**Kick-off: linear axis for the rental pool**

Our customer rents automation equipment to factories for weeks or months at a time. Its axes are bolted into one frame after another, run into their ends by untried programs, and come back dirty. It wants 300 a year of one horizontal linear actuator module: a long frame with a driven carriage, supplied without a motor.

What it must do:
- Carry 42 kg, lying level, at 1 m/s, with 1,760 mm of stroke between the end stops.
- Give 1,120 N peak thrust and 120 mm of travel per input turn. The customer limits its drives to 21.4 N m.
- Repeat within ±0.2 mm.
- Survive a full-load run into either stop at 1 m/s.
- Run 8,000 hours at full thrust and 1 m/s before overhaul.

What it must fit:
- Motors: 50 mm pilot, four M5 on a 70 mm circle, 14 mm shaft 30 to 35 mm long, pilot and collar up to 7 mm high.
- Tool plates: four M8 on 102 × 166 mm.
- Machine frames: two rows of hammer-head nuts for 6 mm slots, 62 mm apart.
- Controls: 24 V DC, both travel limits and a home signal through one five-pin M12 connector, and an earth point on the frame.

Without motor and mating plug, the module may be 220 mm wide, with its tool face at most 90 mm above the mounting surface. Two people must be able to lift it into a machine, so keep it under 30 kg.

It works indoors, dry, with some dust, at 5 to 40 °C. The surrounding machine provides the guard. One technician must be able to change any wearing drive part or sensor within an hour, with the motor left in place.

The factory cost target is €1,100 at this volume. Processes and suppliers are open.

**Design reasoning**

**What pulls the carriage**

The payload and a carriage of about 2.3 kg make 44.3 kg, which at 1 m/s carries 22 J. The feed of 120 mm a turn gives an effective radius of 120 / 2π = 19.1 mm, so 1,120 N needs 21.4 N m. That is exactly the customer's limit, with nothing left for friction.

A ball screw comes to mind first, for its repeatability. A 20 mm screw about 1,900 mm long whirls near 700 rpm, and with a 20 mm lead it has to turn at 3,000 rpm. A rack allows the speed, but it puts motor and gearhead on the carriage and needs a moving motor cable. ±0.2 mm leaves room for a toothed belt with steel cords, so I take an AT5 belt 32 mm wide. Twenty-four teeth at 5 mm pitch give the 120 mm. Equal pulleys at both ends keep the runs parallel, so the clamps stay at one height.

**Keeping it under 90 mm**

A closed beam with the belt inside and the guide on top would protect the belt. The loop is 40 mm high over its back. With a floor and a roof of 5 mm each, a 24 mm guide and a 20 mm saddle, the tool face lands at 94 mm, before any clearance round the belt. So I open the beam and run the belt in a channel between two rails. The stack is then 34 mm to the rail seat, 24 mm of block and 20 mm of saddle: 78 mm.

Two rails also suit a load that sits off centre. With 42 kg over one row of tool holes, the moment is 412 N × 83 mm = 34 N m. Rails 104 mm apart take that as 330 N each way; a single 15 mm rail would see about 2,300 N across its width. I use size 15 rails with two low blocks on each, 106 mm apart.

**Frame and carriage**

The base is 132 × 35 × 2,112 mm. Milled from solid aluminium it starts as 26 kg of bar and loses more than half. A steel one of the same section would weigh 33 kg and break the mass limit alone. At 300 a year an extrusion die pays, so the base is 6063-T6 with its channel, T-slots, hollows and screw ports in the section, at about 11 kg. Only the rail seats, stop seats and ends are milled. The near rail lies against a milled edge; the far one has 0.5 mm each side and is set parallel by running the carriage along. Rail screws go into steel nut strips, so a rail change doesn't wear out aluminium threads.

The carriage is two identical 6061 saddles joined by a 6 mm bridge plate. Their outer ledges hold the M8 threads. The bridge lies 7 mm lower, covers the inner block screws and carries the belt clamps. Each belt end lies in 13 grooves under a pressure plate. Two jaw screws close the pair in the open, where the teeth can be counted. Two 4 mm dowels a clamp carry the pull: 2,240 N / 2 / 12.6 mm² = 89 MPa.

**Belt pull at the two pulleys**

I tension each run to 1,120 N so that neither goes slack at full thrust. A pulley then bears 2,240 N at rest and up to 3,360 N; I take 2,420 N as the mean for life.

At the drive, two 6204 bearings share it: (12,800 / 1,210)³ million turns at 500 rpm is 39,000 h. At the idler, two 6001 would last only 3,000 h, so four sit side by side. Even sharing gives 24,000 h. The 12 mm axle bends and loads the outer pair more, so I count on 11,000 h. The idler's outer rings are pressed into aluminium. With at least 0.011 mm of grip at 20 °C, they stay tight to about 52 °C.

The idler sits in a fork inside the channel. Two M6 bolts through the end plate draw it back, with 12 mm of take-up, and four M5 screws lock it to the floor. Tensioning at the drive end would mean shifting the motor.

The drive pulley is pressed on its shaft, with a key as backup. I estimate the grip at 45 N m against 21.4 N m. Shaft, pulley and bearings enter the housing from the near side as one cartridge; the 43 mm flanges pass through the 47 mm bearing seat. The housing's pocket goes right through under a cover, so a new belt is led round the pulley from behind while motor and adapter stay put. The adapter holds a short jaw coupling and has a key hole for each clamp screw.

**Running into the end**

Load and carriage bring 22 J to the stop. The motor's rotor adds about 5 J, and a motor still pushing another 1,120 N × 10 mm = 11 J, which makes 38 J. I estimate that a polyurethane buffer, 25 mm across and 25 mm long, takes 22 J in 10 of its 12 mm of give, at 5.5 kN. One at each end would be 16 J short. It would also sit 45.5 mm off the centreline and twist the carriage on its blocks with 5,500 N × 45.5 mm = 250 N m. So each rail has a buffer at both ends, on C45 posts, and the two at one end take 44 J. A tongue in a cross slot of the base keeps the blow off each post's screws.

The limit switches trip 50 mm before the buffer. Braking takes 22 J / 1,120 N = 20 mm, 24 mm with the motor's rotor. Delay and belt stretch add about 12 mm. The flag is 120 mm long with its tail, so a limit stays covered until the buffer is spent.

**Switches and leads**

A 50 mm barrel switch standing across behind the flag would use all 220 mm of width before its cable bends. Flat switches 7 mm thick lie against the base's side instead, and the flag passes them at 2 mm, half their range. Each has its own lead and M8 plug, so a broken one is changed alone. The leads lie in an open side slot under snap-in strips and meet in a bought junction box with the M12 connector. The base is anodised, so the earth screw has a bare M4 thread.

**Assembly and service**

Nut strips, one post for each rail and the rails go on the base first. The blocks slide on over the open rail ends, which the other two posts, mirror images of the first, then close. Next come the saddles, then the drive head with its cartridge, then the fork. The belt is threaded, clamped and covered by the bridge. It is tensioned until 1 m of it rings at 51 Hz, and then the fork is locked. Buffers, limit switches and leads come last. For a belt change the technician takes off the tool plate, slackens the fork, lifts the bridge, opens the clamps and takes off the housing cover. With up to 42 kg on it, that plate is too heavy for one person, so the service instructions have to call for a hoist to take its weight, within the hour.

**Check against the memo**

- Stroke: met, 1,760 mm between buffers. Between the limits 1,660 mm is left for work.
- Payload and speed: to be tested. Feed: met, 120 mm a turn. Thrust: 21.4 N m gives 1,120 N at the belt, but friction takes a little of it before the carriage, so it is narrowly missed there. 1,120 N is also the whole of what I allow the belt, so with this belt any service factor must come off the thrust. If the belt's maker asks for one, the belt must be wider, and the pulleys and channel with it. For the friction I ask the customer: may the 1,120 N be counted at the belt?
- Repeatability: to be tested.
- 8,000 h: to be tested. I estimate 11,000 h for the worst pulley bearings; belt and guides have no figure yet, and need one worked out from their makers' ratings.
- End crash: missed as long as the carriage isn't checked, and to be tested after that. The buffers have the room: two take 44 J in 10 mm, against 22 + 5 + 11 = 38 J. Each post sees 5.5 kN at most, but the carriage up to 11 kN. If the load's centre lies 100 mm above the tool face, it is 117 mm above the buffers and tips the carriage with 11,000 N × 117 mm = 1,290 N m. That is 6.1 kN up or down at each block, and an M4 rail screw of class 8.8 gives at about 5.6 kN. The blocks, the rail screws and the height allowed for the load have to be worked out. Without friction from the post's screws, the tongue would press its slot at about 5,500 / (17.6 × 1.5) = 208 MPa, above the 170 MPa that 6063-T6 is sure to bear before it yields. So the friction that their 12 N m gives has to be worked out, and tongue and slot enlarged if it falls short.
- Motor: met, with a 50 mm bore, four M5 on 70 mm, a 14 mm hub that a 30 mm shaft fills, and 8 mm in front of it for the 7 mm pilot and collar. Tool plate: met, four M8 on 102 × 166 mm. Frame: met, foot slots 62 mm apart. Signals: met, all three on one five-pin M12. Earth point: fitted, its resistance to be tested.
- Width: met, about 192 of 220 mm, out to the home switch's lead. Tool face: met, 78 of 90 mm.
- Mass: about 25.5 kg adding up the pieces, which is under 30 kg; to be weighed.
- Temperature: to be tested. The idler's press fit has 12 K in hand over the hottest air, and running warms it. If it passes 52 °C in the test, the bore must be tighter.
- Dust: blocks have wipers and bearings have seals, but the belt is open. That stays open: I ask the customer what kind of dust it is. If it harms the belt, the channel needs a cover, which isn't in the model yet.
- One-hour service: to be tested.
- Cost: not costed; the pieces and the assembly have to be priced against the €1,100. The extruded base, one saddle for both sides, pulleys from toothed bar, sawn nut strips and laser-cut sheet serve it.

The model that follows still has the 32 mm belt, and nothing in it is strengthened yet for 11 kN on the carriage. I won't release it until carriage and rail screws are checked for that force and the posts' tongues and slots for 5.5 kN, the belt's maker has confirmed the width, and the customer has accepted the thrust as counted at the belt.

design.py (build123d, millimetres) builds the pieces and their assembly, and ends with product, the parts list, where each made piece names the folder of its shop programs. Its other words: bodies: what moves as one, the first standing still; joins: how the copies of a body hold; joints: a tree, each at 0 in the pose drawn; flexible: thin and springy; stops: copies that meet at the end of a range; couples: gears, screws, belts and cables; cables: drawn only; order: each copy with the way it comes from, and how far; show: about six seconds of the product at work; stands: false if it is held, hung or bolted down; mounted: what a wall, door or bench holds; in_place: wound, tied or threaded where it sits; carries: the load of its use; yearly: how many are made in a year; spec: the ratings, loads, sizes and flows of such a product; tools: tool points with their payload; tolerances: datums, sizes and fits that matter, by piece. Part 1 of 2:

FILE: design.py
"""Open belt-driven linear module with two profile rails: stroke 1760, 120 mm a turn, sold without a motor."""
import functools
import math

from build123d import *


# Screws, by thread size
PITCH = {2: 0.4, 3: 0.5, 4: 0.7, 5: 0.8, 6: 1, 8: 1.25}
TAP_DRILL = {3: 2.5, 4: 3.3, 5: 4.2, 6: 5, 8: 6.8}
CLEAR = {3: 3.4, 4: 4.5, 5: 5.5, 6: 6.6}
CBORE = {4: 8, 5: 9.5, 6: 11}
CAP_HEAD = {2: (3.8, 1.5), 3: (5.5, 2.5), 4: (7, 3), 5: (8.5, 4), 6: (10, 5)}  # ISO 4762: head, key
SUNK_HEAD = {3: (6.72, 2), 4: (8.96, 2.5)}  # ISO 10642: head, key
RUN_OUT = 3  # drilled deeper than tapped
DRILL_POINT = 140
LEAD_IN, MOUTH = 0.5, 0.3  # chamfers of seats, and of tapped and reamed holes
DOWEL_D, DOWEL_L, DOWEL_DRILL, DOWEL_PRESS, DOWEL_SLIP, DOWEL_DEPTH = 4, 16, 3.8, 3.98, 4.02, 9

# Rails and blocks, size 15
RAIL_Y, RAIL_W, RAIL_H = 52, 15, 14
RAIL_PITCH, RAIL_HOLES, RAIL_END = 60, 33, 20
RAIL_L = (RAIL_HOLES - 1) * RAIL_PITCH + 2 * RAIL_END
RAIL_XS = [RAIL_END - RAIL_L / 2 + k * RAIL_PITCH for k in range(RAIL_HOLES)]
RAIL_CBORE, RAIL_CBORE_DEPTH = 7.5, 5.3
BLOCK_X, BLOCK_L, BLOCK_W, BLOCK_H, BLOCK_UNDER = 53, 40, 34, 24, 4.6
BLOCK_HOLES, BLOCK_THREAD, BLOCK_PLAY = 26, 6, 0.04  # mounting of the low, narrow size 15 block
CAP_L, WIPER_L, CAP_INSET, NIPPLE_Z, NIPPLE_THREAD = 7, 2, 0.5, 14, 4
NIPPLE_X, NIPPLE_Y = (BLOCK_L + CAP_L) / 2, BLOCK_W / 2 - CAP_INSET  # side ports, greased from under the carriage's ledges
CAP_SCREWS, CAP_THREAD = [(s * 12.5, z) for s in (-1, 1) for z in (9, 19)], 4

# Base
BASE_X0, BASE_X1, BASE_W, BASE_H, BASE_EDGE_R, DIE_R = -1104, 1008, 132, 35, 1.5, 0.5
CHANNEL_W, FLOOR_Z = 72, 14
SEAT_Z, SEAT_W = 34, 16
SEAT_YS = (-RAIL_Y - (SEAT_W - RAIL_W) / 2, RAIL_Y)  # the near rail lies against its seat's inner edge; the far one has room to be set parallel
RAIL_SLOT, TIP_ROOM_Z = (6.4, 4, 12.6, 6.6), 22  # opening, lip, width and depth of the room behind it
SIDE_SLOT, SIDE_SLOT_Z = (3.4, 2, 5.8, 3), 24  # for ISO 4032 M3 nuts
FLOOR_SLOT, FLOOR_SLOT_Y = (5.5, 2.5, 10.5, 6.6), 17.5
FOOT_SLOT, FOOT_SLOT_Y = (6.4, 2.5, 12, 5.5), 31  # the hammer-head nuts of 6 mm profile slots, to 11.5 long, turn home in it
CABLE_SLOT, CABLE_Z = (6.4, 2, 11, 7), 8  # on the far side; takes the cover strips and clips of 6 mm profile slots
GROOVE_W, GROOVE_DEPTH = 12, 2  # guides the idler fork
HOLLOW_Y, HOLLOW_Z, HOLLOW_WS, HOLLOW_H = 46, 11, (14, 7), 15  # inner wall, middle, near and far width, height
PORT_PLACES, PORT_SLIT, PORT_SLIT_L, PORT_THREAD = [(42, 7), (41, 22)], 2, 6, 17
PORTS = [(s * y, z) for s in (-1, 1) for y, z in PORT_PLACES]
BASE_DOWELS = [(s * 41, 30.5) for s in (-1, 1)]
STRIP_W, STRIP_T = 12, 6
STRIP_Z = BASE_H - RAIL_SLOT[1]

# Stops, as at the drive end of the far rail. A run into the end at 1 m/s has 38 J with a motor still pushing: two buffers take 44 J in 10 of their 12 mm of give, at 5.5 kN each
BUFFER_D, BUFFER_L, BUFFER_FLOOR, BUFFER_Y, BUFFER_Z = 25, 25, 6, 45.5, 61
POST_X0, POST_FACE, POST_X1, POST_Y0, POST_Y1, POST_H = 982, 996, 1007.5, 33, 60, 36
POST_FOOT_T, POST_R = 7, 3
POST_SCREW_XS, STOP_FLAT_X = (988, 1001.5), 980  # into the nut strip; the bright one stands in the upright, behind the buffer and out of the carriage's way
TONGUE_X, TONGUE_W, TONGUE_H, TONGUE_SLOT = 994.5, 4.9, 1.8, (5, 2)  # in a cross slot of the base, it takes the blow off the screws

# Belt AT5 and pulleys
AXIS_Z, DRIVE_X, IDLER_X = 39, 1060, -1020
BELT_W, BELT_PITCH, BELT_BACK, TOOTH_H, TOOTH_TIP, TOOTH_FLANK = 32, 5, 1.5, 1.2, 2.5, 25
TEETH, PULLEY_D, GAP_FLOOR, GAP_DEPTH = 24, 37, 2.6, 1.3  # the depth is that of the clamps' gaps
PULLEY_GAP_DEPTH, PULLEY_TIP_R = 1.1, 0.7  # AT5 of ISO 17396, with reduced play: the belt's teeth bear on the gaps' floors
TEETH_W, FLANGE_D, FLANGE_T, FLANGE_BORE, SHOULDER_D = 34, 43, 1.5, 33.1, 33
PULLEY_W = TEETH_W + 2 * FLANGE_T
RIM_IN, RIM_OUT, RIM_H = 31, 34.5, 0.6  # rolled over the flange
LEAD = TEETH * BELT_PITCH

# Carriage
CARRIAGE_X, CARRIAGE_L, CARRIAGE_W = 185, 182, 182
SADDLE_Z = SEAT_Z + BLOCK_H
SADDLE_H, LIP_T, LIP_Y, LEDGE_Y, SHOULDER_H = 20, 7, 33, 58, 3
LIP_SEAT, LEDGE_SEAT = 2.8, 15  # metal under the heads of the block screws
STRIKER_T, STRIKER_H = 8, 9
BLOCK_XS = [s * BLOCK_X + t * BLOCK_HOLES / 2 for s in (-1, 1) for t in (-1, 1)]
TOOL_HOLES, TOOL_MOUTH = [(s * 51, 83) for s in (-1, 1)], 1  # M8
BRIDGE_T, BRIDGE_W, BRIDGE_SCREW_Y = 6, 2 * LEDGE_Y - 0.2, 47.5
BRIDGE_XS = [s * BLOCK_X + t * 15 for s in (-1, 1) for t in (-1, 1)]
BRIDGE_HOLES = [(x, s * BRIDGE_SCREW_Y) for s in (-1, 1) for x in BRIDGE_XS]
BRIDGE_Z = SADDLE_Z + LIP_T
CLAMP_X, CLAMP_HOLES = 55, [(s * 28, t * 25) for s in (-1, 1) for t in (-1, 1)]
CLAMP_SCREWS = [(s * CLAMP_X + x, y) for s in (-1, 1) for x, y in CLAMP_HOLES]
CLAMP_L, CLAMP_W, CLAMP_T, CLAMP_TEETH, BELT_WAY = 66, 62, 8, 13, 33
BELT_SQUEEZE = 0.2  # when the plates' lands meet
JAW_SCREWS, JAW_SCREW_SINK = [(s * 15, s * 25) for s in (-1, 1)], 0.2  # they close a clamp on the belt before the bridge plate covers it
CLAMP_DOWELS, BRIDGE_DOWEL_DEPTH, BRIDGE_DRILL_DEPTH = [(0, s * 25) for s in (-1, 1)], 4, 4.6  # they carry the belt's pull
BRIDGE_DOWELS = [(s * CLAMP_X + x, y) for s in (-1, 1) for x, y in CLAMP_DOWELS]
CLAMP_FLANK = 30  # the belt's teeth have 25
CLAMP_Z = AXIS_Z + PULLEY_D / 2
PRESSURE_T = BRIDGE_Z - CLAMP_Z
HALF_STROKE = POST_FACE - BUFFER_L - CARRIAGE_L / 2

# End plates
PLATE_W, PLATE_H, PLATE_T, PLATE_R, PLATE_SEAT = 120, 75, 12, 3, 5.5
WINDOW_W, WINDOW_H = 42, 8
WINDOW_ZS = [AXIS_Z + s * PULLEY_D / 2 for s in (-1, 1)]

# Drive head, from the pulley's centre
HOUSING_L, HOUSING_W, HOUSING_H, HOUSING_R = 80, 72, 72, 3  # the length is with the cover
POCKET_W, POCKET_H, POCKET_R = 40, 54, 8.5  # right through, so that the belt is led round the pulley from behind
COVER_T, COVER_H, COVER_THREAD = 3, HOUSING_H - 2 * HOUSING_R, 8
COVER_SCREWS = [(s * 28, t * 24) for s in (-1, 1) for t in (-1, 1)]
HOUSING_BACK = HOUSING_L / 2 - COVER_T
HOUSING_SCREW_Y, HOUSING_THREAD, SIDE_THREAD = 26, 16, 11
HOUSING_SCREWS = [(s * HOUSING_SCREW_Y, t * 28) for s in (-1, 1) for t in (-1, 1)]
HOUSING_DOWELS = [(s * HOUSING_SCREW_Y, 0) for s in (-1, 1)]
# A pulley bears 2240 N at rest, 3360 N at the peak, and 2420 N as the cubic mean of strokes to and fro at full thrust.
DRIVE_BEARING = (20, 28.6, 47, 14)  # 6204: bore, inner ring, outside, width; C 12.8 kN, 39,000 h at that mean and 1 m/s
COLLAR_D, COLLAR_L, SPACER_BORE = 26, 1.5, 20.1
BEARING_Y = PULLEY_W / 2 + COLLAR_L
SPIGOT_D, SPIGOT_BORE, END_FLOAT = 46.95, 42, 0.25
SPIGOT_L = HOUSING_W / 2 - BEARING_Y - DRIVE_BEARING[3]
RETAINER_D, RETAINER_T, RETAINER_BORE, RETAINER_PCD = 68, 4, 17, 56  # its screws
JOURNAL_D, INPUT_D = 20.01, 14  # journals k6
PULLEY_BORE, PULLEY_SEAT_D = 21, 21.04  # H7/s6: the grip alone holds 45 N m at its loosest, so the key never changes flank
SHAFT_Y0, SHAFT_SEAT_Y, SHAFT_STEP_Y, SHAFT_Y1 = -35, -18, 35, 52
PULLEY_KEY, INPUT_KEY, INPUT_KEY_Y = (6, 28), (5, 14), 43  # DIN 6885 A: width and height, length
KEY_SINK, HUB_KEYWAY = {5: 3, 6: 3.5}, {5: 2.3, 6: 2.8}
SHAFT_STEPS = [(JOURNAL_D, SHAFT_Y0, SHAFT_SEAT_Y), (PULLEY_SEAT_D, SHAFT_SEAT_Y, PULLEY_W / 2), (COLLAR_D, PULLEY_W / 2, BEARING_Y),
               (JOURNAL_D, BEARING_Y, SHAFT_STEP_Y), (INPUT_D, SHAFT_STEP_Y, SHAFT_Y1)]
KEY_SEATS = [(d / 2 - KEY_SINK[key[0]], y, *key) for d, y, key in ((PULLEY_BORE, 0, PULLEY_KEY), (INPUT_D, INPUT_KEY_Y, INPUT_KEY))]  # floor, middle, key
ADAPTER_W, ADAPTER_L, ADAPTER_FLOOR, ADAPTER_SINK = 72, 57, 2, 6
ADAPTER_SCREWS = [(s * x, down) for s in (-1, 1) for x, down in ((29, -14), (14, 29))]  # clear of both key holes; it fits one way only
PILOT_D, MOTOR_PCD, MOTOR_THREAD = 50, 70, 12  # 60 mm servo and gearhead flange: shaft 14 x 30 to 35, pilot and collar to 7 high
COUPLING_D, HUB_L, JAW_L, JAW_BORE, SPIDER_BORE = 40, 17, 16, 24, 20  # size 19, short hubs; a keyed shaft may stand into the spider
COUPLING_Y = SHAFT_Y1 + JAW_L / 2
ACCESS_D, ACCESS_OFFSET = 8, 12  # for the key of the hubs' clamp screws; the module's hub from above
ACCESS_YS = [COUPLING_Y + s * (JAW_L + HUB_L) / 2 for s in (-1, 1)]  # the motor's hub from behind, a quarter turn on

# Idler, from the pulley's centre
IDLER_BEARING = (12, 17.1, 28, 8)  # 6001, four side by side; C 5.4 kN each, 11,000 h at the mean load and 1 m/s
IDLER_BORE, IDLER_BORE_BAND = 27.975, [-0.01, 0.005]  # within 28 P7: the outer rings turn under the belt's pull, and stay tight when the aluminium is warm
AXLE_D, AXLE_FLATS, AXLE_WIDE, AXLE_THREAD = 11.99, 8, 10, 10  # g6
AXLE_CLIP = (11.5, 1.1, 16, 1)  # DIN 471: groove, its width, the ring's free edge, thickness
BORE_CLIP = (29.4, 1.3, 24, 1.2)  # DIN 472, in the middle of the bore: the outer rings are pressed home against it from both ends
IDLER_BEARING_YS = [BORE_CLIP[3] / 2 + k * IDLER_BEARING[3] for k in (0, 1)]
AXLE_CLIP_Y = IDLER_BEARING_YS[-1] + IDLER_BEARING[3]
FORK_X0, FORK_X1, FORK_W, FORK_TOP, FORK_NOSE_R = -72, 19, 64, 8, 8
FORK_GAP, FORK_GAP_X, FORK_GAP_R, AXLE_SLOT = 42, -26, 6.5, AXLE_WIDE + 0.1
FORK_FOOT = FLOOR_Z - AXIS_Z
CHEEK_Y = (FORK_W + FORK_GAP) / 4
AXLE_SHOULDER = FORK_GAP / 2 - 0.2
RIB_W, RIB_H, TENSION_THREAD = 11.6, 1.5, 26
LOCK_X, LOCK_PITCH, LOCK_SINK = -51.5, 21, 1
LOCK_HOLES = [(LOCK_X + s * LOCK_PITCH / 2, t * FLOOR_SLOT_Y) for s in (-1, 1) for t in (-1, 1)]
FORK_NUT_L, FORK_NUT_W, FORK_NUT_T = 36, 10, 6

# Switches, on the far side
SWITCH_L, SWITCH_W, SWITCH_T, SWITCH_NOSE, SWITCH_HOLE_X, SWITCH_SEAT = 28, 12, 7, 6, 13, 3.6
FLAG_L, FLAG_T, FLAG_R, FLAG_FOOT, FLAG_DROP, FLAG_GAP = 70, 2, 2, 16, 36, 2
FLAG_Y = BASE_W / 2 + SWITCH_T + FLAG_GAP
FLAG_HOLES, FLAG_THREAD = [(s * 24, 11) for s in (-1, 1)], 8
# From limit to buffer. The rated load and a geared servo's rotor brake from 1 m/s in 24 mm; 10 ms of delay and the belt's stretch add 12.
OVERRUN, LIMIT_SLIDE, HOME_X = 50, 50, 126  # for higher speeds the limits slide further in
FLAG_TAIL, FLAG_TAIL_H = LIMIT_SLIDE, 16  # below the grease nipple; at any setting a limit stays covered until the buffer is spent
LIMIT_X = HALF_STROKE - OVERRUN + FLAG_L / 2
SWITCHES = [(-LIMIT_X - FLAG_TAIL, 1), (LIMIT_X, -1), (HOME_X, -1)]  # sensing spot, and the way along x that the lead leaves
LEAD_D, LEAD_BEND, LEAD_Y, LOOP_Y = 3, 10, (BASE_W + SWITCH_T) / 2, 99
CLIP_DX, CLIP_L, CLIP_WALL, CLIP_MOUTH = 56, 8, 1.2, 2  # holds each lead under the flag's lower edge
CLIP_XS = [x + way * CLIP_DX for x, way in SWITCHES]
STRIP_CAP, STRIP_LEG, STRIP_BARB = (9, 1), 0.8, (0.4, 1.2)  # of covers and clips: width and thickness, wall, how far and how long
SLOT_COVERS = [(-775, 800), (85, 660)]  # start and length; the leads enter the slot at their ends
BOX_X, BOX_Z, BOX_L, BOX_H, BOX_T, BOX_SEAT = 982, 17.5, 34, 33, 14, 11.6  # beyond the flag's reach
BOX_SCREW_XS, SOCKET_PITCH = (11, 22), 11
SOCKET_YS = [k * SOCKET_PITCH for k in (1, -1, 0)]  # downward from the box's middle, in the order of SWITCHES
TRUNK_AT, TRUNK_D, TRUNK_BORE, TRUNK_L = (20, 6.5), 12, 8.4, 13  # M12, A-coded (IEC 61076-2-101)
PLUG_D, PLUG_L, PLUG_NUT_L, PLUG_NOSE, PLUG_BORE = 9.6, 28, 8, 7, 5.6  # M8, three pins (IEC 61076-2-104)
PLUG_PINS = [(-1.7, -0.55), (1.7, -0.55), (0, 1.6)]  # their pattern is the key
LANES, LANE_ENDS = [(58.7, 6.45), (61.8, 8), (58.7, 9.55)], (28, 74, 50)  # each lead's y and z in the slot, and how far before its plug it leaves
EARTH_X, EARTH_Z, EARTH_THREAD, EARTH_WASHER = 700, 17.3, 6.5, (4.3, 9, 0.8)  # M4 in a bare thread, for the buyer's earth lug

UP = (Align.CENTER, Align.CENTER, Align.MIN)
DOWN = (Align.CENTER, Align.CENTER, Align.MAX)
ON_EDGE = (Align.CENTER, Align.MIN)
UNDER_EDGE = (Align.CENTER, Align.MAX)
FROM_LEFT = (Align.MIN, Align.CENTER)


def tan(degrees):
    return math.tan(math.radians(degrees))


def turned_by(point, degrees):
    c, s = math.cos(math.radians(degrees)), math.sin(math.radians(degrees))
    return point[0] * c - point[1] * s, point[0] * s + point[1] * c


def corners(x, y):
    return [(s * x, t * y) for s in (-1, 1) for t in (-1, 1)]


def bolt_circle(pcd):
    return [turned_by((pcd / 2, 0), 45 + 90 * k) for k in range(4)]


def revolved(*profile):
    """A solid about z from (radius, z) corners."""
    with BuildPart(mode=Mode.PRIVATE) as solid:
        with BuildSketch(Plane.XZ):
            Polygon(*profile, align=None)
        revolve(axis=Axis.Z)
    return solid.part


def blind_hole(d, depth, drill):
    """The room of a tapped or reamed blind hole, downward from z = 0, with the drill's run-out and point."""
    end = depth + RUN_OUT
    return revolved((0, 0), (d / 2 + MOUTH, 0), (d / 2, -MOUTH), (d / 2, -depth), (drill / 2, -depth), (drill / 2, -end),
                    (0, -end - drill / 2 / tan(DRILL_POINT / 2)))


def tapped(size, depth):
    return blind_hole(size, depth, TAP_DRILL[size])


def dowel_hole():
    return blind_hole(DOWEL_SLIP, DOWEL_DEPTH, DOWEL_DRILL)


def facing(points, normal):
    """Places on a face, with z out of the metal."""
    return [Plane(p, z_dir=normal).location for p in points]


def t_slot(opening, lip, width, depth):
    """Corners of a T-slot that goes down from the origin."""
    half = [(opening / 2, 0), (opening / 2, -lip), (width / 2, -lip), (width / 2, -lip - depth)]
    return [(-y, z) for y, z in half] + half[::-1]


# ---------------------------------------------------------------- base and guides

def base_section():
    """The extrusion, as (y, z)."""
    with BuildSketch(mode=Mode.PRIVATE) as section:
        RectangleRounded(BASE_W, BASE_H, BASE_EDGE_R, align=ON_EDGE)
        blends = [tuple(v) for v in section.vertices()]
        with Locations((0, FLOOR_Z)):
            Rectangle(CHANNEL_W, BASE_H, align=ON_EDGE, mode=Mode.SUBTRACT)
            Rectangle(GROOVE_W, GROOVE_DEPTH, align=UNDER_EDGE, mode=Mode.SUBTRACT)
        with Locations(Location((BASE_W / 2, CABLE_Z), -90)):
            Polygon(*t_slot(*CABLE_SLOT), align=None, mode=Mode.SUBTRACT)
        for s, hollow in zip((-1, 1), HOLLOW_WS):
            for slot, y, z, angle in ((RAIL_SLOT, RAIL_Y, BASE_H, 0), (FLOOR_SLOT, FLOOR_SLOT_Y, FLOOR_Z, 0),
                                      (FOOT_SLOT, FOOT_SLOT_Y, 0, 180), (SIDE_SLOT, BASE_W / 2, SIDE_SLOT_Z, -90 * s)):
                with Locations(Location((s * y, z), angle)):
                    Polygon(*t_slot(*slot), align=None, mode=Mode.SUBTRACT)
            with Locations((s * RAIL_Y, TIP_ROOM_Z)):
                Rectangle(RAIL_SLOT[0], STRIP_Z - TIP_ROOM_Z, align=ON_EDGE, mode=Mode.SUBTRACT)
            with Locations((s * (HOLLOW_Y + hollow / 2), HOLLOW_Z)):
                Rectangle(hollow, HOLLOW_H, mode=Mode.SUBTRACT)
        fillet([v for v in section.vertices() if all(math.dist(tuple(v), b) > 0.01 for b in blends)], DIE_R)
        for s in (-1, 1):
            for (y, z), way in zip(PORT_PLACES, (s, -s)):  # the lower screw ports open to the hollow, the upper to the channel
                with Locations(Location((s * y, z), 90 - 90 * way)):
                    Circle(TAP_DRILL[5] / 2, mode=Mode.SUBTRACT)
                    Rectangle(PORT_SLIT_L, PORT_SLIT, align=FROM_LEFT, mode=Mode.SUBTRACT)
    return section.sketch


def make_base():
    section = Plane.YZ.offset(BASE_X0) * base_section()
    with BuildPart() as base:
        extrude(section, BASE_X1 - BASE_X0, dir=(1, 0, 0))
        with Locations([((BASE_X0 + BASE_X1) / 2, y, SEAT_Z) for y in SEAT_YS]):
            Box(BASE_X1 - BASE_X0, SEAT_W, BASE_H - SEAT_Z, align=UP, mode=Mode.SUBTRACT)
        for x, length, floor in (((STOP_FLAT_X + BASE_X1) / 2, BASE_X1 - STOP_FLAT_X, SEAT_Z), (TONGUE_X, TONGUE_SLOT[0], SEAT_Z - TONGUE_SLOT[1])):
            with Locations([(*corner, floor) for corner in corners(x, RAIL_Y)]):
                Box(length, BASE_W - CHANNEL_W, BASE_H - floor, align=UP, mode=Mode.SUBTRACT)
        for x, way in ((BASE_X0, -1), (BASE_X1, 1)):
            with Locations(facing([(x, y, z) for y, z in PORTS], (way, 0, 0))):
                Hole(5 / 2, PORT_THREAD)
            with Locations(facing([(x, y, z) for y, z in BASE_DOWELS], (way, 0, 0))):
                CounterSinkHole(DOWEL_SLIP / 2, DOWEL_SLIP / 2 + MOUTH, DOWEL_DEPTH, 90)
        with Locations(facing([(EARTH_X, BASE_W / 2, EARTH_Z)], (0, 1, 0))):
            add(tapped(4, EARTH_THREAD), mode=Mode.SUBTRACT)
    return base.part


def make_nut_strip():
    with BuildPart() as strip:
        with BuildSketch(Plane.YZ.offset(-POST_X1)):
            Rectangle(STRIP_W, STRIP_T, align=UNDER_EDGE)
        extrude(amount=2 * POST_X1)
        with Locations([(x, 0) for x in RAIL_XS]):
            Hole(4 / 2)
        with Locations([(s * x, 0) for s in (-1, 1) for x in POST_SCREW_XS]):
            Hole(6 / 2)
    return strip.part


def rail_section(play=0):
    """Foot, waist and head with four ball tracks, as (y, z)."""
    w, top = RAIL_W / 2 + play, RAIL_H + play
    with BuildSketch(mode=Mode.PRIVATE) as section:
        with BuildLine():
            Polyline((0, 0), (w - 0.3, 0), (w, 0.3), (w, 4), (w - 2.2, 6.2), (w - 2.2, 8.4 - play))
            RadiusArc((w - 2.2, 8.4 - play), (w, 10.2 - play), 2.5)
            Line((w, 10.2 - play), (w, top - 2))
            RadiusArc((w, top - 2), (w - 1.8, top), 2.5)
            Line((w - 1.8, top), (0, top))
            mirror(about=Plane.YZ)
        make_face()
    return Plane.YZ * section.sketch


def make_rail():
    section = rail_section()
    with BuildPart() as rail:
        extrude(section, RAIL_L / 2, both=True)
        with Locations([(x, 0, RAIL_H) for x in RAIL_XS]):
            CounterBoreHole(CLEAR[4] / 2, RAIL_CBORE / 2, RAIL_CBORE_DEPTH)
    return rail.part


def make_guide_block():
    way = rail_section(BLOCK_PLAY)
    with BuildPart() as block:
        with Locations((0, 0, BLOCK_UNDER)):
            Box(BLOCK_L, BLOCK_W, BLOCK_H - BLOCK_UNDER, align=UP)
        chamfer(block.edges().filter_by(Axis.X), 0.8)
        extrude(way, BLOCK_L, both=True, mode=Mode.SUBTRACT)
        with Locations((0, 0, BLOCK_H)):
            with GridLocations(0, 11, 1, 2):
                Box(BLOCK_L, 5, 0.3, align=DOWN, mode=Mode.SUBTRACT)
            with GridLocations(BLOCK_HOLES, BLOCK_HOLES, 2, 2):
                Hole(4 / 2, BLOCK_THREAD)
        for s in (-1, 1):
            with Locations(facing([(s * BLOCK_L / 2, y, z) for y, z in CAP_SCREWS], (s, 0, 0))):
                Hole(2 / 2, CAP_THREAD)
    return block.part


def make_block_cap():
    """The ball return cap with its wiper and a grease port in each side."""
    way = rail_section(0.2)
    with BuildPart() as cap:
        for length, inset in ((CAP_L, CAP_INSET), (CAP_L + WIPER_L, 2 * CAP_INSET)):
            with BuildSketch(Plane.YZ.offset(BLOCK_L / 2)):
                with Locations((0, (BLOCK_H + BLOCK_UNDER) / 2)):
                    RectangleRounded(BLOCK_W - 2 * inset, BLOCK_H - BLOCK_UNDER - 2 * inset, 1.5)
            extrude(amount=length)
        extrude(way, BLOCK_L, both=True, mode=Mode.SUBTRACT)
        for s in (-1, 1):
            with Locations(facing([(NIPPLE_X, s * NIPPLE_Y, NIPPLE_Z)], (0, s, 0))):
                Hole(4 / 2, NIPPLE_THREAD + 1)
        with Locations(facing([(BLOCK_L / 2 + CAP_L + WIPER_L, y, z) for y, z in CAP_SCREWS], (1, 0, 0))):
            CounterBoreHole(2.2 / 2, 4.2 / 2, WIPER_L)
    return cap.part


def make_grease_nipple():
    with BuildPart() as nipple:
        add(revolved((0.6, -NIPPLE_THREAD), (2, -NIPPLE_THREAD), (2, 2), (1.4, 2.6), (2.2, 3.8), (2.2, 4.4), (1.4, 5.3), (0.6, 5.3)))
        with BuildSketch():
            RegularPolygon(3, 6, major_radius=False)
            Circle(0.6, mode=Mode.SUBTRACT)
        extrude(amount=2)
    return nipple.part


def make_stop_post(hand=1):
    """From the rail's line, on the seat, under the face that carries the buffer."""
    toe, heel = POST_X0 - POST_FACE, POST_X1 - POST_FACE
    with BuildPart() as post:
        with BuildSketch(Plane.XZ.offset(hand * (RAIL_Y - POST_Y1))) as section:
            Polygon((toe, 0), (heel, 0), (heel, POST_H), (0, POST_H), (0, POST_FOOT_T), (toe, POST_FOOT_T), align=None)
            fillet(section.vertices().sort_by_distance((0, POST_FOOT_T, 0))[0], POST_R)
            with Locations((TONGUE_X - POST_FACE, 0)):
                Rectangle(TONGUE_W, TONGUE_H, align=UNDER_EDGE)
        extrude(amount=hand * (POST_Y1 - POST_Y0))
        chamfer(post.edges().filter_by(Axis.Y).group_by(Axis.Z)[0], MOUTH)
        with Locations([(x - POST_FACE, 0) for x in POST_SCREW_XS]):
            Hole(CLEAR[6] / 2)
        with Locations(facing([(0, hand * (BUFFER_Y - RAIL_Y), BUFFER_Z - SEAT_Z)], (-1, 0, 0))):
            Hole(4 / 2)
    return post.part


def make_second_stop_post():
    """The mirror image, for the other end of each rail."""
    return make_stop_post(-1)


def ring(bore, outside, length):
    with BuildPart() as piece:
        Cylinder(outside / 2, length, align=UP)
        Hole(bore / 2)
    return piece.part


def make_buffer():
    with BuildPart() as buffer:
        Cylinder(BUFFER_D / 2, BUFFER_L, align=UP)
        fillet(buffer.edges().filter_by(GeomType.CIRCLE), 1)
        with Locations((0, 0, BUFFER_L)):
            CounterBoreHole(CLEAR[4] / 2, CBORE[4] / 2, BUFFER_L - BUFFER_FLOOR)
    return buffer.part


# ---------------------------------------------------------------- carriage

def make_saddle():
    """The far saddle, from the carriage's centre at the level of the blocks' tops."""
    datum, edge = RAIL_Y + BLOCK_W / 2, CARRIAGE_W / 2
    with BuildPart() as saddle:
        with BuildSketch(Plane.YZ):
            Polygon((LIP_Y, 0), (datum, 0), (datum, -SHOULDER_H), (edge, -SHOULDER_H), (edge, SADDLE_H),
                    (LEDGE_Y, SADDLE_H), (LEDGE_Y, LIP_T), (LIP_Y, LIP_T), align=None)
        extrude(amount=CARRIAGE_L / 2, both=True)
        with Locations([(s * (CARRIAGE_L - STRIKER_T) / 2, (LIP_Y + LEDGE_Y) / 2) for s in (-1, 1)]):
            Box(STRIKER_T, LEDGE_Y - LIP_Y, STRIKER_H, align=DOWN)
        for side, top, seat in ((-1, LIP_T, LIP_SEAT), (1, SADDLE_H, LEDGE_SEAT)):
            with Locations([(x, RAIL_Y + side * BLOCK_HOLES / 2, top) for x in BLOCK_XS]):
                CounterBoreHole(CLEAR[4] / 2, CBORE[4] / 2, top - seat)
        with Locations([(x, BRIDGE_SCREW_Y, LIP_T) for x in BRIDGE_XS]):
            Hole(4 / 2)
        with Locations([(x, y, SADDLE_H) for x, y in TOOL_HOLES]):
            CounterSinkHole(8 / 2, 8 / 2 + TOOL_MOUTH, counter_sink_angle=90)
        with Locations(facing([(x, FLAG_Y + y, -SHOULDER_H) for x, y in FLAG_HOLES], (0, 0, -1))):
            add(tapped(3, FLAG_THREAD), mode=Mode.SUBTRACT)
    return saddle.part


def make_bridge_plate():
    with BuildPart() as plate:
        Box(CARRIAGE_L, BRIDGE_W, BRIDGE_T, align=UP)
        with Locations([(x, y, BRIDGE_T) for x, y in BRIDGE_HOLES + CLAMP_SCREWS]):
            CounterSinkHole(CLEAR[4] / 2, SUNK_HEAD[4][0] / 2, counter_sink_angle=90)
        with Locations(facing([(x, y, 0) for x, y in BRIDGE_DOWELS], (0, 0, -1))):
            Hole(DOWEL_DRILL / 2, BRIDGE_DRILL_DEPTH)
            CounterSinkHole(DOWEL_SLIP / 2, DOWEL_SLIP / 2 + MOUTH, BRIDGE_DOWEL_DEPTH, 90)
    return plate.part


def make_pressure_plate():
    with BuildPart() as plate:
        Box(CLAMP_L, CLAMP_W, PRESSURE_T, align=UP)
        Box(CLAMP_L, BELT_WAY, BELT_BACK - BELT_SQUEEZE, align=UP, mode=Mode.SUBTRACT)
        with Locations(CLAMP_HOLES):
            Hole(CLEAR[4] / 2)
        with Locations([(x, y, PRESSURE_T) for x, y in JAW_SCREWS]):
            CounterSinkHole(CLEAR[4] / 2, SUNK_HEAD[4][0] / 2 + JAW_SCREW_SINK, counter_sink_angle=90)
        with Locations(facing([(x, y, 0) for x, y in CLAMP_DOWELS], (0, 0, -1))):
            CounterSinkHole(DOWEL_PRESS / 2, DOWEL_PRESS / 2 + MOUTH, counter_sink_angle=90)
    return plate.part


def tooth_gap(flank, depth):
    """Corners of the gap for one belt tooth, down from the origin."""
    mouth = GAP_FLOOR / 2 + depth * tan(flank)
    return [(-mouth, 0), (-GAP_FLOOR / 2, -depth), (GAP_FLOOR / 2, -depth), (mouth, 0)]


def make_clamp_plate():
    with BuildPart() as plate:
        Box(CLAMP_L, CLAMP_W, CLAMP_T, align=DOWN)
        with BuildSketch(Plane.XZ):
            with GridLocations(BELT_PITCH, 0, CLAMP_TEETH, 1):
                Polygon(*tooth_gap(CLAMP_FLANK, GAP_DEPTH), align=None)
        extrude(amount=CLAMP_W / 2, both=True, mode=Mode.SUBTRACT)
        with Locations(CLAMP_HOLES + JAW_SCREWS):
            CounterSinkHole(4 / 2, 4 / 2 + LEAD_IN, counter_sink_angle=90)
        with Locations(CLAMP_DOWELS):
            CounterSinkHole(DOWEL_SLIP / 2, DOWEL_SLIP / 2 + MOUTH, counter_sink_angle=90)
    return plate.part


def make_flag():
    """From the outer corner of its bend."""
    with BuildPart() as flag:
        with BuildSketch(Plane.YZ) as section:
            Polygon((0, 0), (0, -FLAG_DROP), (FLAG_T, -FLAG_DROP), (FLAG_T, -FLAG_T), (FLAG_FOOT, -FLAG_T), (FLAG_FOOT, 0), align=None)
            fillet(section.vertices().sort_by_distance((FLAG_T, -FLAG_T, 0))[0], FLAG_R)
            fillet(section.vertices().sort_by_distance((0, 0, 0))[0], FLAG_R + FLAG_T)
        extrude(amount=FLAG_L / 2, both=True)
        with Locations((-(FLAG_L + FLAG_TAIL) / 2, FLAG_T / 2, -FLAG_DROP)):
            Box(FLAG_TAIL, FLAG_T, FLAG_TAIL_H, align=UP)
        with Locations(FLAG_HOLES):
            Hole(CLEAR[3] / 2)
    return flag.part


# ---------------------------------------------------------------- belt and pulleys

def make_belt():
    """From the idler's centre."""
    span, r = DRIVE_X - IDLER_X, PULLEY_D / 2
    root = TOOTH_TIP / 2 + TOOTH_H * tan(TOOTH_FLANK)
    tooth = [(-root, -r), (-TOOTH_TIP / 2, TOOTH_H - r), (TOOTH_TIP / 2, TOOTH_H - r), (root, -r)]
    run = [(x + u, z) for x in range(0, span, BELT_PITCH) for u, z in tooth]
    wrap = [turned_by(p, 360 * k / TEETH) for k in range(TEETH // 2) for p in tooth]
    half = run + [(span + x, z) for x, z in wrap]
    with BuildPart() as belt:
        with BuildSketch(Plane.XZ):
            with Locations((span / 2, 0)):
                SlotCenterToCenter(span, PULLEY_D + 2 * BELT_BACK)
            Polygon(*half, *[(span - x, -z) for x, z in half], align=None, mode=Mode.SUBTRACT)
        extrude(amount=BELT_W, dir=(0, 1, 0))
    return belt.part


def pulley_section():
    """Toothed bar, AT5."""
    with BuildSketch(mode=Mode.PRIVATE) as section:
        Circle(PULLEY_D / 2)
        with PolarLocations(PULLEY_D / 2, TEETH):
            Polygon(*tooth_gap(TOOTH_FLANK, PULLEY_GAP_DEPTH), align=None, rotation=-90, mode=Mode.SUBTRACT)
        fillet(section.edges().filter_by(GeomType.CIRCLE).vertices(), PULLEY_TIP_R)
    return section.sketch


def rim_height(rolled):
    return RIM_H if rolled else round(RIM_H * (RIM_OUT**2 - RIM_IN**2) / (SHOULDER_D**2 - RIM_IN**2), 2)


def pulley(bore, rolled):
    """Teeth, flange seats and bore; the rims either rolled over the flanges or still standing."""
    section, end = pulley_section(), PULLEY_W / 2
    rim, tip = (RIM_OUT if rolled else SHOULDER_D) / 2, end + rim_height(rolled)
    with BuildPart(mode=Mode.PRIVATE) as wheel:
        extrude(section, TEETH_W / 2, both=True)
        Cylinder(SHOULDER_D / 2, PULLEY_W)
        for s in (-1, 1):
            add(revolved((RIM_IN / 2, s * end), (rim, s * end), (rim, s * tip), (RIM_IN / 2, s * tip)))
            with Locations(facing([(0, 0, s * end)], (0, 0, s))):
                CounterSinkHole(bore / 2, bore / 2 + LEAD_IN, counter_sink_angle=90)
    return wheel.part


def make_drive_pulley(rolled=True):
    with BuildPart() as wheel:
        add(pulley(PULLEY_BORE, rolled))
        with BuildSketch():
            Rectangle(PULLEY_BORE / 2 + HUB_KEYWAY[PULLEY_KEY[0]], PULLEY_KEY[0], align=FROM_LEFT)
        extrude(amount=PULLEY_W, both=True, mode=Mode.SUBTRACT)
    return wheel.part


def make_idler_pulley(rolled=True):
    with BuildPart() as wheel:
        add(pulley(IDLER_BORE, rolled))
        Cylinder(BORE_CLIP[0] / 2, BORE_CLIP[1], mode=Mode.SUBTRACT)
    return wheel.part


def make_pulley_flange():
    return ring(FLANGE_BORE, FLANGE_D, FLANGE_T)


# ---------------------------------------------------------------- end plates

def end_plate():
    """Lying on the face that meets the base: x across the module, y up."""
    with BuildPart(mode=Mode.PRIVATE) as plate:
        with BuildSketch():
            RectangleRounded(PLATE_W, PLATE_H, PLATE_R, align=ON_EDGE)
        extrude(amount=PLATE_T)
        with Locations([(x, y, PLATE_T) for x, y in PORTS]):
            CounterBoreHole(CLEAR[5] / 2, CBORE[5] / 2, PLATE_T - PLATE_SEAT)
        with Locations(facing([(x, y, 0) for x, y in BASE_DOWELS], (0, 0, -1))):
            CounterSinkHole(DOWEL_PRESS / 2, DOWEL_PRESS / 2 + MOUTH, counter_sink_angle=90)
    return plate.part


def make_idler_end_plate():
    with BuildPart() as plate:
        add(end_plate())
        with Locations([(s * CHEEK_Y, AXIS_Z, PLATE_T) for s in (-1, 1)]):
            CounterBoreHole(CLEAR[6] / 2, CBORE[6] / 2, PLATE_T - PLATE_SEAT)
    return plate.part


def make_drive_end_plate():
    with BuildPart() as plate:
        add(end_plate())
        with BuildSketch():
            with Locations([(0, y) for y in WINDOW_ZS]):
                SlotOverall(WINDOW_W, WINDOW_H)
        extrude(amount=PLATE_T, mode=Mode.SUBTRACT)
        with Locations(facing([(x, AXIS_Z + y, 0) for x, y in HOUSING_SCREWS], (0, 0, -1))):
            CounterBoreHole(CLEAR[6] / 2, CBORE[6] / 2, PLATE_T - PLATE_SEAT)
        with Locations([(x, AXIS_Z + y, PLATE_T) for x, y in HOUSING_DOWELS]):
            CounterSinkHole(DOWEL_PRESS / 2, DOWEL_PRESS / 2 + MOUTH, counter_sink_angle=90)
    return plate.part


# ---------------------------------------------------------------- drive head

def make_pulley_housing():
    front, side, seat = -HOUSING_L / 2, HOUSING_W / 2, DRIVE_BEARING[2] / 2
    with BuildPart() as housing:
        with Locations((-COVER_T / 2, 0)):
            Box(HOUSING_BACK - front, HOUSING_W, HOUSING_H)
        fillet(housing.edges().filter_by(Axis.Y).group_by(Axis.X)[-1], HOUSING_R)
        with BuildSketch(Plane.YZ.offset(front)):
            RectangleRounded(POCKET_W, POCKET_H, POCKET_R)
        extrude(amount=HOUSING_L, mode=Mode.SUBTRACT)
        for s in (-1, 1):
            with Locations(facing([(0, s * side, 0)], (0, s, 0))):
                CounterSinkHole(seat, seat + LEAD_IN, counter_sink_angle=90)
        with Locations(facing([(front, y, z) for y, z in HOUSING_SCREWS], (-1, 0, 0))):
            add(tapped(6, HOUSING_THREAD), mode=Mode.SUBTRACT)
        with Locations(facing([(front, y, z) for y, z in HOUSING_DOWELS], (-1, 0, 0))):
            add(dowel_hole(), mode=Mode.SUBTRACT)
        with Locations(facing([(x, side, -down) for x, down in ADAPTER_SCREWS], (0, 1, 0))):
            add(tapped(5, SIDE_THREAD), mode=Mode.SUBTRACT)
        with Locations(facing([(x, -side, z) for x, z in bolt_circle(RETAINER_PCD)], (0, -1, 0))):
            add(tapped(4, SIDE_THREAD), mode=Mode.SUBTRACT)
        with Locations(facing([(HOUSING_BACK, y, z) for y, z in COVER_SCREWS], (1, 0, 0))):
            add(tapped(3, COVER_THREAD), mode=Mode.SUBTRACT)
    return housing.part


def make_housing_cover():
    with BuildPart() as cover:
        Box(HOUSING_W, COVER_H, COVER_T, align=UP)
        with Locations([(x, y, COVER_T) for x, y in COVER_SCREWS]):
            CounterSinkHole(CLEAR[3] / 2, SUNK_HEAD[3][0] / 2, counter_sink_angle=90)
    return cover.part


def make_motor_adapter():
    """Standing on the face that meets the housing; -y is up on the module."""
    with BuildPart() as adapter:
        with BuildSketch():
            RectangleRounded(ADAPTER_W, ADAPTER_W, HOUSING_R)
        extrude(amount=ADAPTER_L)
        Cylinder(SPIGOT_D / 2, SPIGOT_L, align=DOWN)
        chamfer(adapter.edges().group_by(Axis.Z)[0], LEAD_IN)
        with Locations((0, 0, ADAPTER_L)):
            CounterSinkHole(PILOT_D / 2, PILOT_D / 2 + LEAD_IN, ADAPTER_L - ADAPTER_FLOOR, 90)
            Hole(SPIGOT_BORE / 2)
            with Locations(ADAPTER_SCREWS):
                CounterBoreHole(CLEAR[5] / 2, CBORE[5] / 2, ADAPTER_SINK)
            with Locations(bolt_circle(MOTOR_PCD)):
                add(tapped(5, MOTOR_THREAD), mode=Mode.SUBTRACT)
        above, behind = (y - HOUSING_W / 2 for y in ACCESS_YS)
        with Locations(facing([(-ACCESS_OFFSET, -ADAPTER_W / 2, above)], (0, -1, 0)) + facing([(ADAPTER_W / 2, ACCESS_OFFSET, behind)], (1, 0, 0))):
            Hole(ACCESS_D / 2, ADAPTER_W / 2)
    return adapter.part


def make_bearing_retainer():
    with BuildPart() as retainer:
        Cylinder(RETAINER_D / 2, RETAINER_T, align=UP)
        Cylinder(SPIGOT_D / 2, SPIGOT_L - END_FLOAT, align=DOWN)
        ends = retainer.edges().filter_by(GeomType.CIRCLE).group_by(Axis.Z)
        chamfer(ends[0] + ends[-1], LEAD_IN)
        Cylinder(SPIGOT_BORE / 2, SPIGOT_L, align=DOWN, mode=Mode.SUBTRACT)
        Hole(RETAINER_BORE / 2)
        with Locations([(x, y, RETAINER_T) for x, y in bolt_circle(RETAINER_PCD)]):
            CounterSinkHole(CLEAR[4] / 2, SUNK_HEAD[4][0] / 2, counter_sink_angle=90)
    return retainer.part


def make_drive_shaft():
    with BuildPart() as shaft:
        for d, start, end in SHAFT_STEPS:
            with Locations((0, 0, start)):
                Cylinder(d / 2, end - start, align=UP)
        ends = shaft.edges().filter_by(GeomType.CIRCLE).group_by(Axis.Z)
        chamfer(ends[0] + ends[-1], LEAD_IN)
        for floor, middle, width, length in KEY_SEATS:
            with BuildSketch(Plane.YZ.offset(floor)):
                with Locations((0, middle)):
                    SlotOverall(length, width, rotation=90)
            extrude(amount=width, mode=Mode.SUBTRACT)
    return shaft.part


def make_shaft_spacer():
    return ring(SPACER_BORE, COLLAR_D, COLLAR_L)


def make_key(width, length):
    with BuildPart() as key:
        with BuildSketch(Plane.YZ):
            SlotOverall(length, width, rotation=90)
        extrude(amount=width)
    return key.part


def jaws(count, start):
    """Jaws of the coupling, each a twelfth of the turn."""
    with BuildSketch(mode=Mode.PRIVATE) as section:
        with PolarLocations(0, count, start):
            Polygon((0, 0), turned_by((COUPLING_D, 0), -15), turned_by((COUPLING_D, 0), 15), align=None)
        Circle(JAW_BORE / 2, mode=Mode.SUBTRACT)
        Circle(COUPLING_D / 2, mode=Mode.INTERSECT)
    return section.sketch


def make_coupling_hub():
    """From the coupling's middle; slit, with its clamp screw and keyway."""
    claws, middle = Plane.XY.offset(-JAW_L / 2) * jaws(3, 30), -(JAW_L + HUB_L) / 2
    with BuildPart() as hub:
        with BuildSketch(Plane.XY.offset(-JAW_L / 2)):
            Circle(COUPLING_D / 2)
            Circle(INPUT_D / 2, mode=Mode.SUBTRACT)
            Rectangle(INPUT_D / 2 + HUB_KEYWAY[INPUT_KEY[0]], INPUT_KEY[0], align=FROM_LEFT, mode=Mode.SUBTRACT)
            Rectangle(1.5, COUPLING_D, align=UNDER_EDGE, mode=Mode.SUBTRACT)
        extrude(amount=-HUB_L)
        extrude(claws, JAW_L - 1, dir=(0, 0, 1))
        with Locations(facing([(6, -ACCESS_OFFSET, middle)], (1, 0, 0))):
            Cylinder(4.5, COUPLING_D, align=UP, mode=Mode.SUBTRACT)
            add(cap_screw(5, 16))
    return hub.part


def make_coupling_spider():
    claws = jaws(6, 30)
    with BuildPart() as spider:
        Cylinder(COUPLING_D / 2 - 0.5, JAW_L)
        Hole(SPIDER_BORE / 2)
        extrude(claws, JAW_L, both=True, mode=Mode.SUBTRACT)
    return spider.part


# ---------------------------------------------------------------- idler

def make_idler_fork():
    length = FORK_X1 - FORK_X0
    with BuildPart() as fork:
        with BuildSketch(Plane.YZ.offset(FORK_X0)):
            with Locations((0, FORK_FOOT)):
                Rectangle(FORK_W, FORK_TOP - FORK_FOOT, align=ON_EDGE)
                Rectangle(RIB_W, RIB_H, align=UNDER_EDGE)
        extrude(amount=length)
        fillet(fork.edges().filter_by(Axis.Y).group_by(Axis.Z)[-1].sort_by(Axis.X)[-1], FORK_NOSE_R)
        with BuildSketch():
            with Locations((FORK_GAP_X, 0)):
                RectangleRounded(length, FORK_GAP, FORK_GAP_R, align=FROM_LEFT)
        extrude(amount=AXIS_Z, both=True, mode=Mode.SUBTRACT)
        with Locations((0, 0, -AXLE_FLATS / 2)):
            Box(AXLE_SLOT, FORK_W, AXIS_Z, align=UP, mode=Mode.SUBTRACT)
            with Locations([(0, s * CHEEK_Y) for s in (-1, 1)]):
                add(tapped(4, AXLE_THREAD), mode=Mode.SUBTRACT)
        chamfer(fork.edges().filter_by(Axis.Y).group_by(Axis.Z)[-1].filter_by_position(Axis.X, -AXLE_FLATS, AXLE_FLATS), LEAD_IN)
        with Locations([(x, y, FORK_TOP) for x, y in LOCK_HOLES]):
            CounterBoreHole(CLEAR[5] / 2, CBORE[5] / 2, LOCK_SINK)
        with Locations(facing([(FORK_X0, s * CHEEK_Y, 0) for s in (-1, 1)], (-1, 0, 0))):
            add(tapped(6, TENSION_THREAD), mode=Mode.SUBTRACT)
    return fork.part


def make_fork_nut():
    with BuildPart() as nut:
        Box(FORK_NUT_L, FORK_NUT_W, FORK_NUT_T, align=DOWN)
        with GridLocations(LOCK_PITCH, 0, 2, 1):
            CounterSinkHole(5 / 2, 5 / 2 + LEAD_IN, counter_sink_angle=90)
    return nut.part


def make_idler_axle():
    groove, width = AXLE_CLIP[:2]
    with BuildPart() as axle:
        Cylinder(AXLE_D / 2, FORK_W)
        chamfer(axle.edges().filter_by(GeomType.CIRCLE), LEAD_IN)
        with BuildSketch(Plane.XZ):
            with Locations([(groove / 2, s * (AXLE_CLIP_Y + width / 2)) for s in (-1, 1)]):
                Rectangle(1, width, align=FROM_LEFT)
        revolve(axis=Axis.Z, mode=Mode.SUBTRACT)
        for s in (-1, 1):
            with BuildSketch(Plane.XY.offset(s * AXLE_SHOULDER)):
                Circle(AXLE_D)
                Rectangle(AXLE_FLATS, AXLE_WIDE, mode=Mode.SUBTRACT)
            extrude(amount=s * AXLE_D, mode=Mode.SUBTRACT)
        with Locations(facing([(0, 0, s * CHEEK_Y) for s in (-1, 1)], (1, 0, 0))):
            Hole(CLEAR[4] / 2)
    return axle.part


# ---------------------------------------------------------------- standard and electric parts

@functools.cache
def cap_screw(d, length):
    head, key = CAP_HEAD[d]
    with BuildPart(mode=Mode.PRIVATE) as screw:
        add(revolved((0, -length), (0.4 * d, -length), (d / 2, 0.1 * d - length), (d / 2, 0), (head / 2, 0),
                     (head / 2, 0.9 * d), (head / 2 - 0.1 * d, d), (0, d)))
        with BuildSketch(Plane.XY.offset(d)):
            RegularPolygon(key / 2, 6, major_radius=False)
        extrude(amount=-0.55 * d, mode=Mode.SUBTRACT)
    return screw.part


@functools.cache
def sunk_screw(d, length):
    head, key = SUNK_HEAD[d]
    with BuildPart() as screw:
        add(revolved((0, -length), (0.4 * d, -length), (d / 2, 0.1 * d - length), (d / 2, (d - head) / 2), (head / 2, 0), (0, 0)))
        with BuildSketch():
            RegularPolygon(key / 2, 6, major_radius=False)
        extrude(amount=-0.44 * d, mode=Mode.SUBTRACT)
    return screw.part


def make_switch_nut():
    with BuildPart() as nut:
        with BuildSketch():
            RegularPolygon(5.5 / 2, 6, major_radius=False)
        extrude(amount=2.4)
        Hole(3 / 2)
    return nut.part


def make_dowel():
    with BuildPart() as dowel:
        Cylinder(DOWEL_D / 2, DOWEL_L, align=UP)
        chamfer(dowel.edges().filter_by(GeomType.CIRCLE), 0.4)
    return dowel.part


def bearing_rings(bore, inner, outside, width):
    return ring(bore, inner, width), ring(inner + 0.1, outside, width)


def make_circlip(groove, _, edge, thickness):
    with BuildPart() as clip:
        with BuildSketch():
            Circle(max(groove, edge) / 2)
            Circle(min(groove, edge) / 2, mode=Mode.SUBTRACT)
            Rectangle(groove, groove / 5, align=FROM_LEFT, mode=Mode.SUBTRACT)
        extrude(amount=thickness)
    return clip.part


def make_switch():
    """Flat inductive switch, from the foot of its sensing spot."""
    with BuildPart() as switch:
        with BuildSketch():
            with Locations((-SWITCH_NOSE, 0)):
                RectangleRounded(SWITCH_L, SWITCH_W, 1, align=FROM_LEFT)
        extrude(amount=SWITCH_T)
        with Locations((SWITCH_HOLE_X, 0, SWITCH_T)):
            CounterBoreHole(3.2 / 2, 6 / 2, SWITCH_T - SWITCH_SEAT)
    return switch.part


def snap_section():
    """A cap with two barbed legs for the cable slot, from the base's side face outward."""
    out, lip, (barb, nose) = CABLE_SLOT[0] / 2, CABLE_SLOT[1], STRIP_BARB
    leg = [(out, 0), (out, -lip), (out + barb, -lip), (out - barb, -lip - nose), (out - STRIP_LEG, -lip - nose), (out - STRIP_LEG, 0)]
    with BuildSketch(mode=Mode.PRIVATE) as section:
        Rectangle(*STRIP_CAP, align=ON_EDGE)
        Polygon(*leg[::-1], align=None)
        mirror(about=Plane.YZ)
    return section.sketch


def make_slot_cover(length):
    section = Plane.YZ * snap_section()
    with BuildPart() as cover:
        extrude(section, length, dir=(1, 0, 0))
    return cover.part


def make_cable_clip():
    foot = snap_section()
    with BuildPart() as clip:
        with BuildSketch(Plane.YZ):
            add(foot)
            with Locations((0, LEAD_Y - BASE_W / 2)):
                Circle(LEAD_D / 2 + CLIP_WALL)
                Circle(LEAD_D / 2, mode=Mode.SUBTRACT)
                Rectangle(CLIP_MOUTH, LEAD_D, align=ON_EDGE, mode=Mode.SUBTRACT)
        extrude(amount=CLIP_L / 2, both=True)
    return clip.part

def make_plug():
    """Moulded on its sensor's lead, with a coupling nut; from the face that seats."""
    with BuildPart() as plug:
        add(revolved((0, -PLUG_NOSE), (8 / 2 - LEAD_IN, -PLUG_NOSE), (8 / 2, LEAD_IN - PLUG_NOSE), (8 / 2, 0), (PLUG_D / 2, 0), (PLUG_D / 2, PLUG_NUT_L),
                     (PLUG_D / 2 - LEAD_IN, PLUG_NUT_L), (PLUG_D / 2 - LEAD_IN, PLUG_L - PLUG_NUT_L), (LEAD_D, PLUG_L), (0, PLUG_L)))
        Cylinder(PLUG_BORE / 2, PLUG_NOSE, align=DOWN, mode=Mode.SUBTRACT)
        with Locations(PLUG_PINS):
            Cylinder(0.5, PLUG_NOSE - 1, align=DOWN)
    return plug.part


def socket(y):
    """On the junction box's end, with z out of it."""
    return Plane((0, y, BOX_T / 2), x_dir=(0, 1, 0), z_dir=(-1, 0, 0)).location


def make_junction_box():
    """From the foot of the end with the three M8 sockets; -y is up on the module."""
    with BuildPart() as box:
        with BuildSketch():
            RectangleRounded(BOX_L, BOX_H, 1, align=FROM_LEFT)
        extrude(amount=BOX_T)
        with Locations([socket(y) for y in SOCKET_YS]):
            Hole(8 / 2, PLUG_NOSE + 1)
            Cylinder(PLUG_BORE / 2 - 0.1, PLUG_NOSE + 1, align=DOWN)
            with Locations(PLUG_PINS):
                Hole(0.5, PLUG_NOSE)
        with Locations([(x, BOX_Z - SIDE_SLOT_Z, BOX_T) for x in BOX_SCREW_XS]):
            CounterBoreHole(3.2 / 2, 6 / 2, BOX_T - BOX_SEAT)
        with Locations((*TRUNK_AT, BOX_T)):
            Cylinder(TRUNK_D / 2, TRUNK_L, align=UP)
        with Locations((*TRUNK_AT, BOX_T + TRUNK_L - 9)):
            Cylinder(TRUNK_BORE / 2, 9, align=UP, mode=Mode.SUBTRACT)
            with Locations((0, 0), *bolt_circle(5)):
                Cylinder(0.5, 7, align=UP)
            with Locations((4, 0)):
                Box(1.4, 1.4, 8, align=UP)
    return box.part


# ---------------------------------------------------------------- assembly

def across(x, y=0, way=1):
    """On a pulley's axis: the piece's z along y (or against it), its x up."""
    return Plane((x, y, AXIS_Z), x_dir=(0, 0, 1), z_dir=(0, way, 0)).location


def lengthwise(x, y, z, way):
    """The piece's z along x (or against it), its y up."""
    return Plane((x, y, z), x_dir=(0, way, 0), z_dir=(way, 0, 0)).location


def sideways(x, y, z, way=1):
    """The piece's z along y (or against it), its x along x."""
    return Plane((x, y, z), x_dir=(1, 0, 0), z_dir=(0, way, 0)).location


if __name__ == "__main__":
    both, half_turns = (-1, 1), (Rot(0, 0, 180), Rot(0, 0, 0))
    carriage = Pos(CARRIAGE_X, 0, 0)
    far_side, head_x = BASE_W / 2, BASE_X1 + PLATE_T
    blocks = [Pos(CARRIAGE_X + t * BLOCK_X, s * RAIL_Y, SEAT_Z) * turn for s in both for t, turn in zip(both, half_turns)]
    rail, strip, block, cap, nipple = make_rail(), make_nut_strip(), make_guide_block(), make_block_cap(), make_grease_nipple()
    saddle, pressure_plate, clamp_plate = make_saddle(), make_pressure_plate(), make_clamp_plate()
    post, second_post, buffer = make_stop_post(), make_second_stop_post(), make_buffer()
    flange, hub, fork_nut = make_pulley_flange(), make_coupling_hub(), make_fork_nut()
    dowel, switch, switch_nut, plug, cable_clip = make_dowel(), make_switch(), make_switch_nut(), make_plug(), make_cable_clip()
    switches = [sideways(x, far_side, SIDE_SLOT_Z) * Rot(0, 0, 90 - 90 * way) for x, way in SWITCHES]
    box, box_screw_xs = sideways(BOX_X, far_side, BOX_Z), [BOX_X + x for x in BOX_SCREW_XS]
    switch_screw_xs = [x + way * SWITCH_HOLE_X for x, way in SWITCHES]
    drive_inner, drive_outer = bearing_rings(*DRIVE_BEARING)
    idler_inner, idler_outer = bearing_rings(*IDLER_BEARING)
    axle_clip, bore_clip = make_circlip(*AXLE_CLIP), make_circlip(*BORE_CLIP)
    assembly = Compound(children=[
        make_base(),  # Base-1
        *[turn * Pos(0, RAIL_Y, STRIP_Z) * strip for turn in half_turns],  # Nut strip
        *[Pos(0, s * RAIL_Y, SEAT_Z) * rail for s in both],  # Rail
        *[Pos(x, s * RAIL_Y, SEAT_Z + RAIL_H - RAIL_CBORE_DEPTH) * cap_screw(4, 16) for s in both for x in RAIL_XS],  # Rail screw
        *[turn * Pos(POST_FACE, RAIL_Y, SEAT_Z) * post for turn in half_turns],  # Stop post
        *[turn * Pos(POST_FACE, -RAIL_Y, SEAT_Z) * second_post for turn in half_turns],  # Second stop post
        *[turn * Pos(POST_SCREW_XS[0], s * RAIL_Y, SEAT_Z + POST_FOOT_T) * cap_screw(6, 16) for s in (1, -1) for turn in half_turns],  # Stop foot screw
        *[turn * Pos(POST_SCREW_XS[1], s * RAIL_Y, SEAT_Z + POST_H) * cap_screw(6, 45) for s in (1, -1) for turn in half_turns],  # Stop screw
        *[turn * lengthwise(POST_FACE, s * BUFFER_Y, BUFFER_Z, -1) * buffer for s in (1, -1) for turn in half_turns],  # Buffer
        *[turn * lengthwise(POST_FACE - BUFFER_FLOOR, s * BUFFER_Y, BUFFER_Z, -1) * cap_screw(4, 16) for s in (1, -1) for turn in half_turns],  # Buffer screw
        *[place * block for place in blocks],  # Guide block
        *[place * turn * cap for place in blocks for turn in half_turns],  # Block cap
        *[place * lengthwise(s * (BLOCK_L / 2 + CAP_L), y, z, s) * cap_screw(2, 10) for place in blocks for s in both for y, z in CAP_SCREWS],  # Cap screw
        *[sideways(CARRIAGE_X + t * (BLOCK_X + NIPPLE_X), s * (RAIL_Y + NIPPLE_Y), SEAT_Z + NIPPLE_Z, s) * nipple for s in both for t in both],  # Grease nipple
        *[carriage * turn * Pos(0, 0, SADDLE_Z) * saddle for turn in half_turns],  # Saddle
        *[carriage * Pos(x, s * (RAIL_Y - BLOCK_HOLES / 2), SADDLE_Z + LIP_SEAT) * cap_screw(4, 8) for s in both for x in BLOCK_XS],  # Inner block screw
        *[carriage * Pos(x, s * (RAIL_Y + BLOCK_HOLES / 2), SADDLE_Z + LEDGE_SEAT) * cap_screw(4, 20) for s in both for x in BLOCK_XS],  # Outer block screw
        carriage * Pos(0, 0, BRIDGE_Z) * make_bridge_plate(),  # Bridge plate-1
        *[carriage * Pos(x, y, BRIDGE_Z + BRIDGE_T) * sunk_screw(4, 12) for x, y in BRIDGE_HOLES],  # Bridge screw
        *[carriage * Pos(s * CLAMP_X, 0, CLAMP_Z) * pressure_plate for s in both],  # Pressure plate
        *[carriage * Pos(s * CLAMP_X, 0, CLAMP_Z) * clamp_plate for s in both],  # Clamp plate
        *[carriage * Pos(s * CLAMP_X + x, y, BRIDGE_Z - JAW_SCREW_SINK) * sunk_screw(4, 16) for s in both for x, y in JAW_SCREWS],  # Jaw screw
        *[carriage * Pos(x, y, BRIDGE_Z + BRIDGE_T) * sunk_screw(4, 20) for x, y in CLAMP_SCREWS],  # Clamp screw
        *[carriage * Pos(x, y, BRIDGE_Z + BRIDGE_DOWEL_DEPTH - MOUTH - DOWEL_L) * dowel for x, y in BRIDGE_DOWELS],  # Clamp dowel
        carriage * Pos(0, FLAG_Y, SADDLE_Z - SHOULDER_H) * make_flag(),  # Flag-1
        *[carriage * Pos(x, FLAG_Y + y, SADDLE_Z - SHOULDER_H - FLAG_T) * Rot(180, 0, 0) * cap_screw(3, 8) for x, y in FLAG_HOLES],  # Flag screw
        Pos(IDLER_X, -BELT_W / 2, AXIS_Z) * make_belt(),  # Belt-1
        lengthwise(BASE_X0, 0, 0, -1) * make_idler_end_plate(),  # Idler end plate-1
        lengthwise(BASE_X1, 0, 0, 1) * make_drive_end_plate(),  # Drive end plate-1
        *[lengthwise(x + s * PLATE_SEAT, y, z, s) * cap_screw(5, 20) for s, x in zip(both, (BASE_X0, BASE_X1)) for y, z in PORTS],  # End plate screw
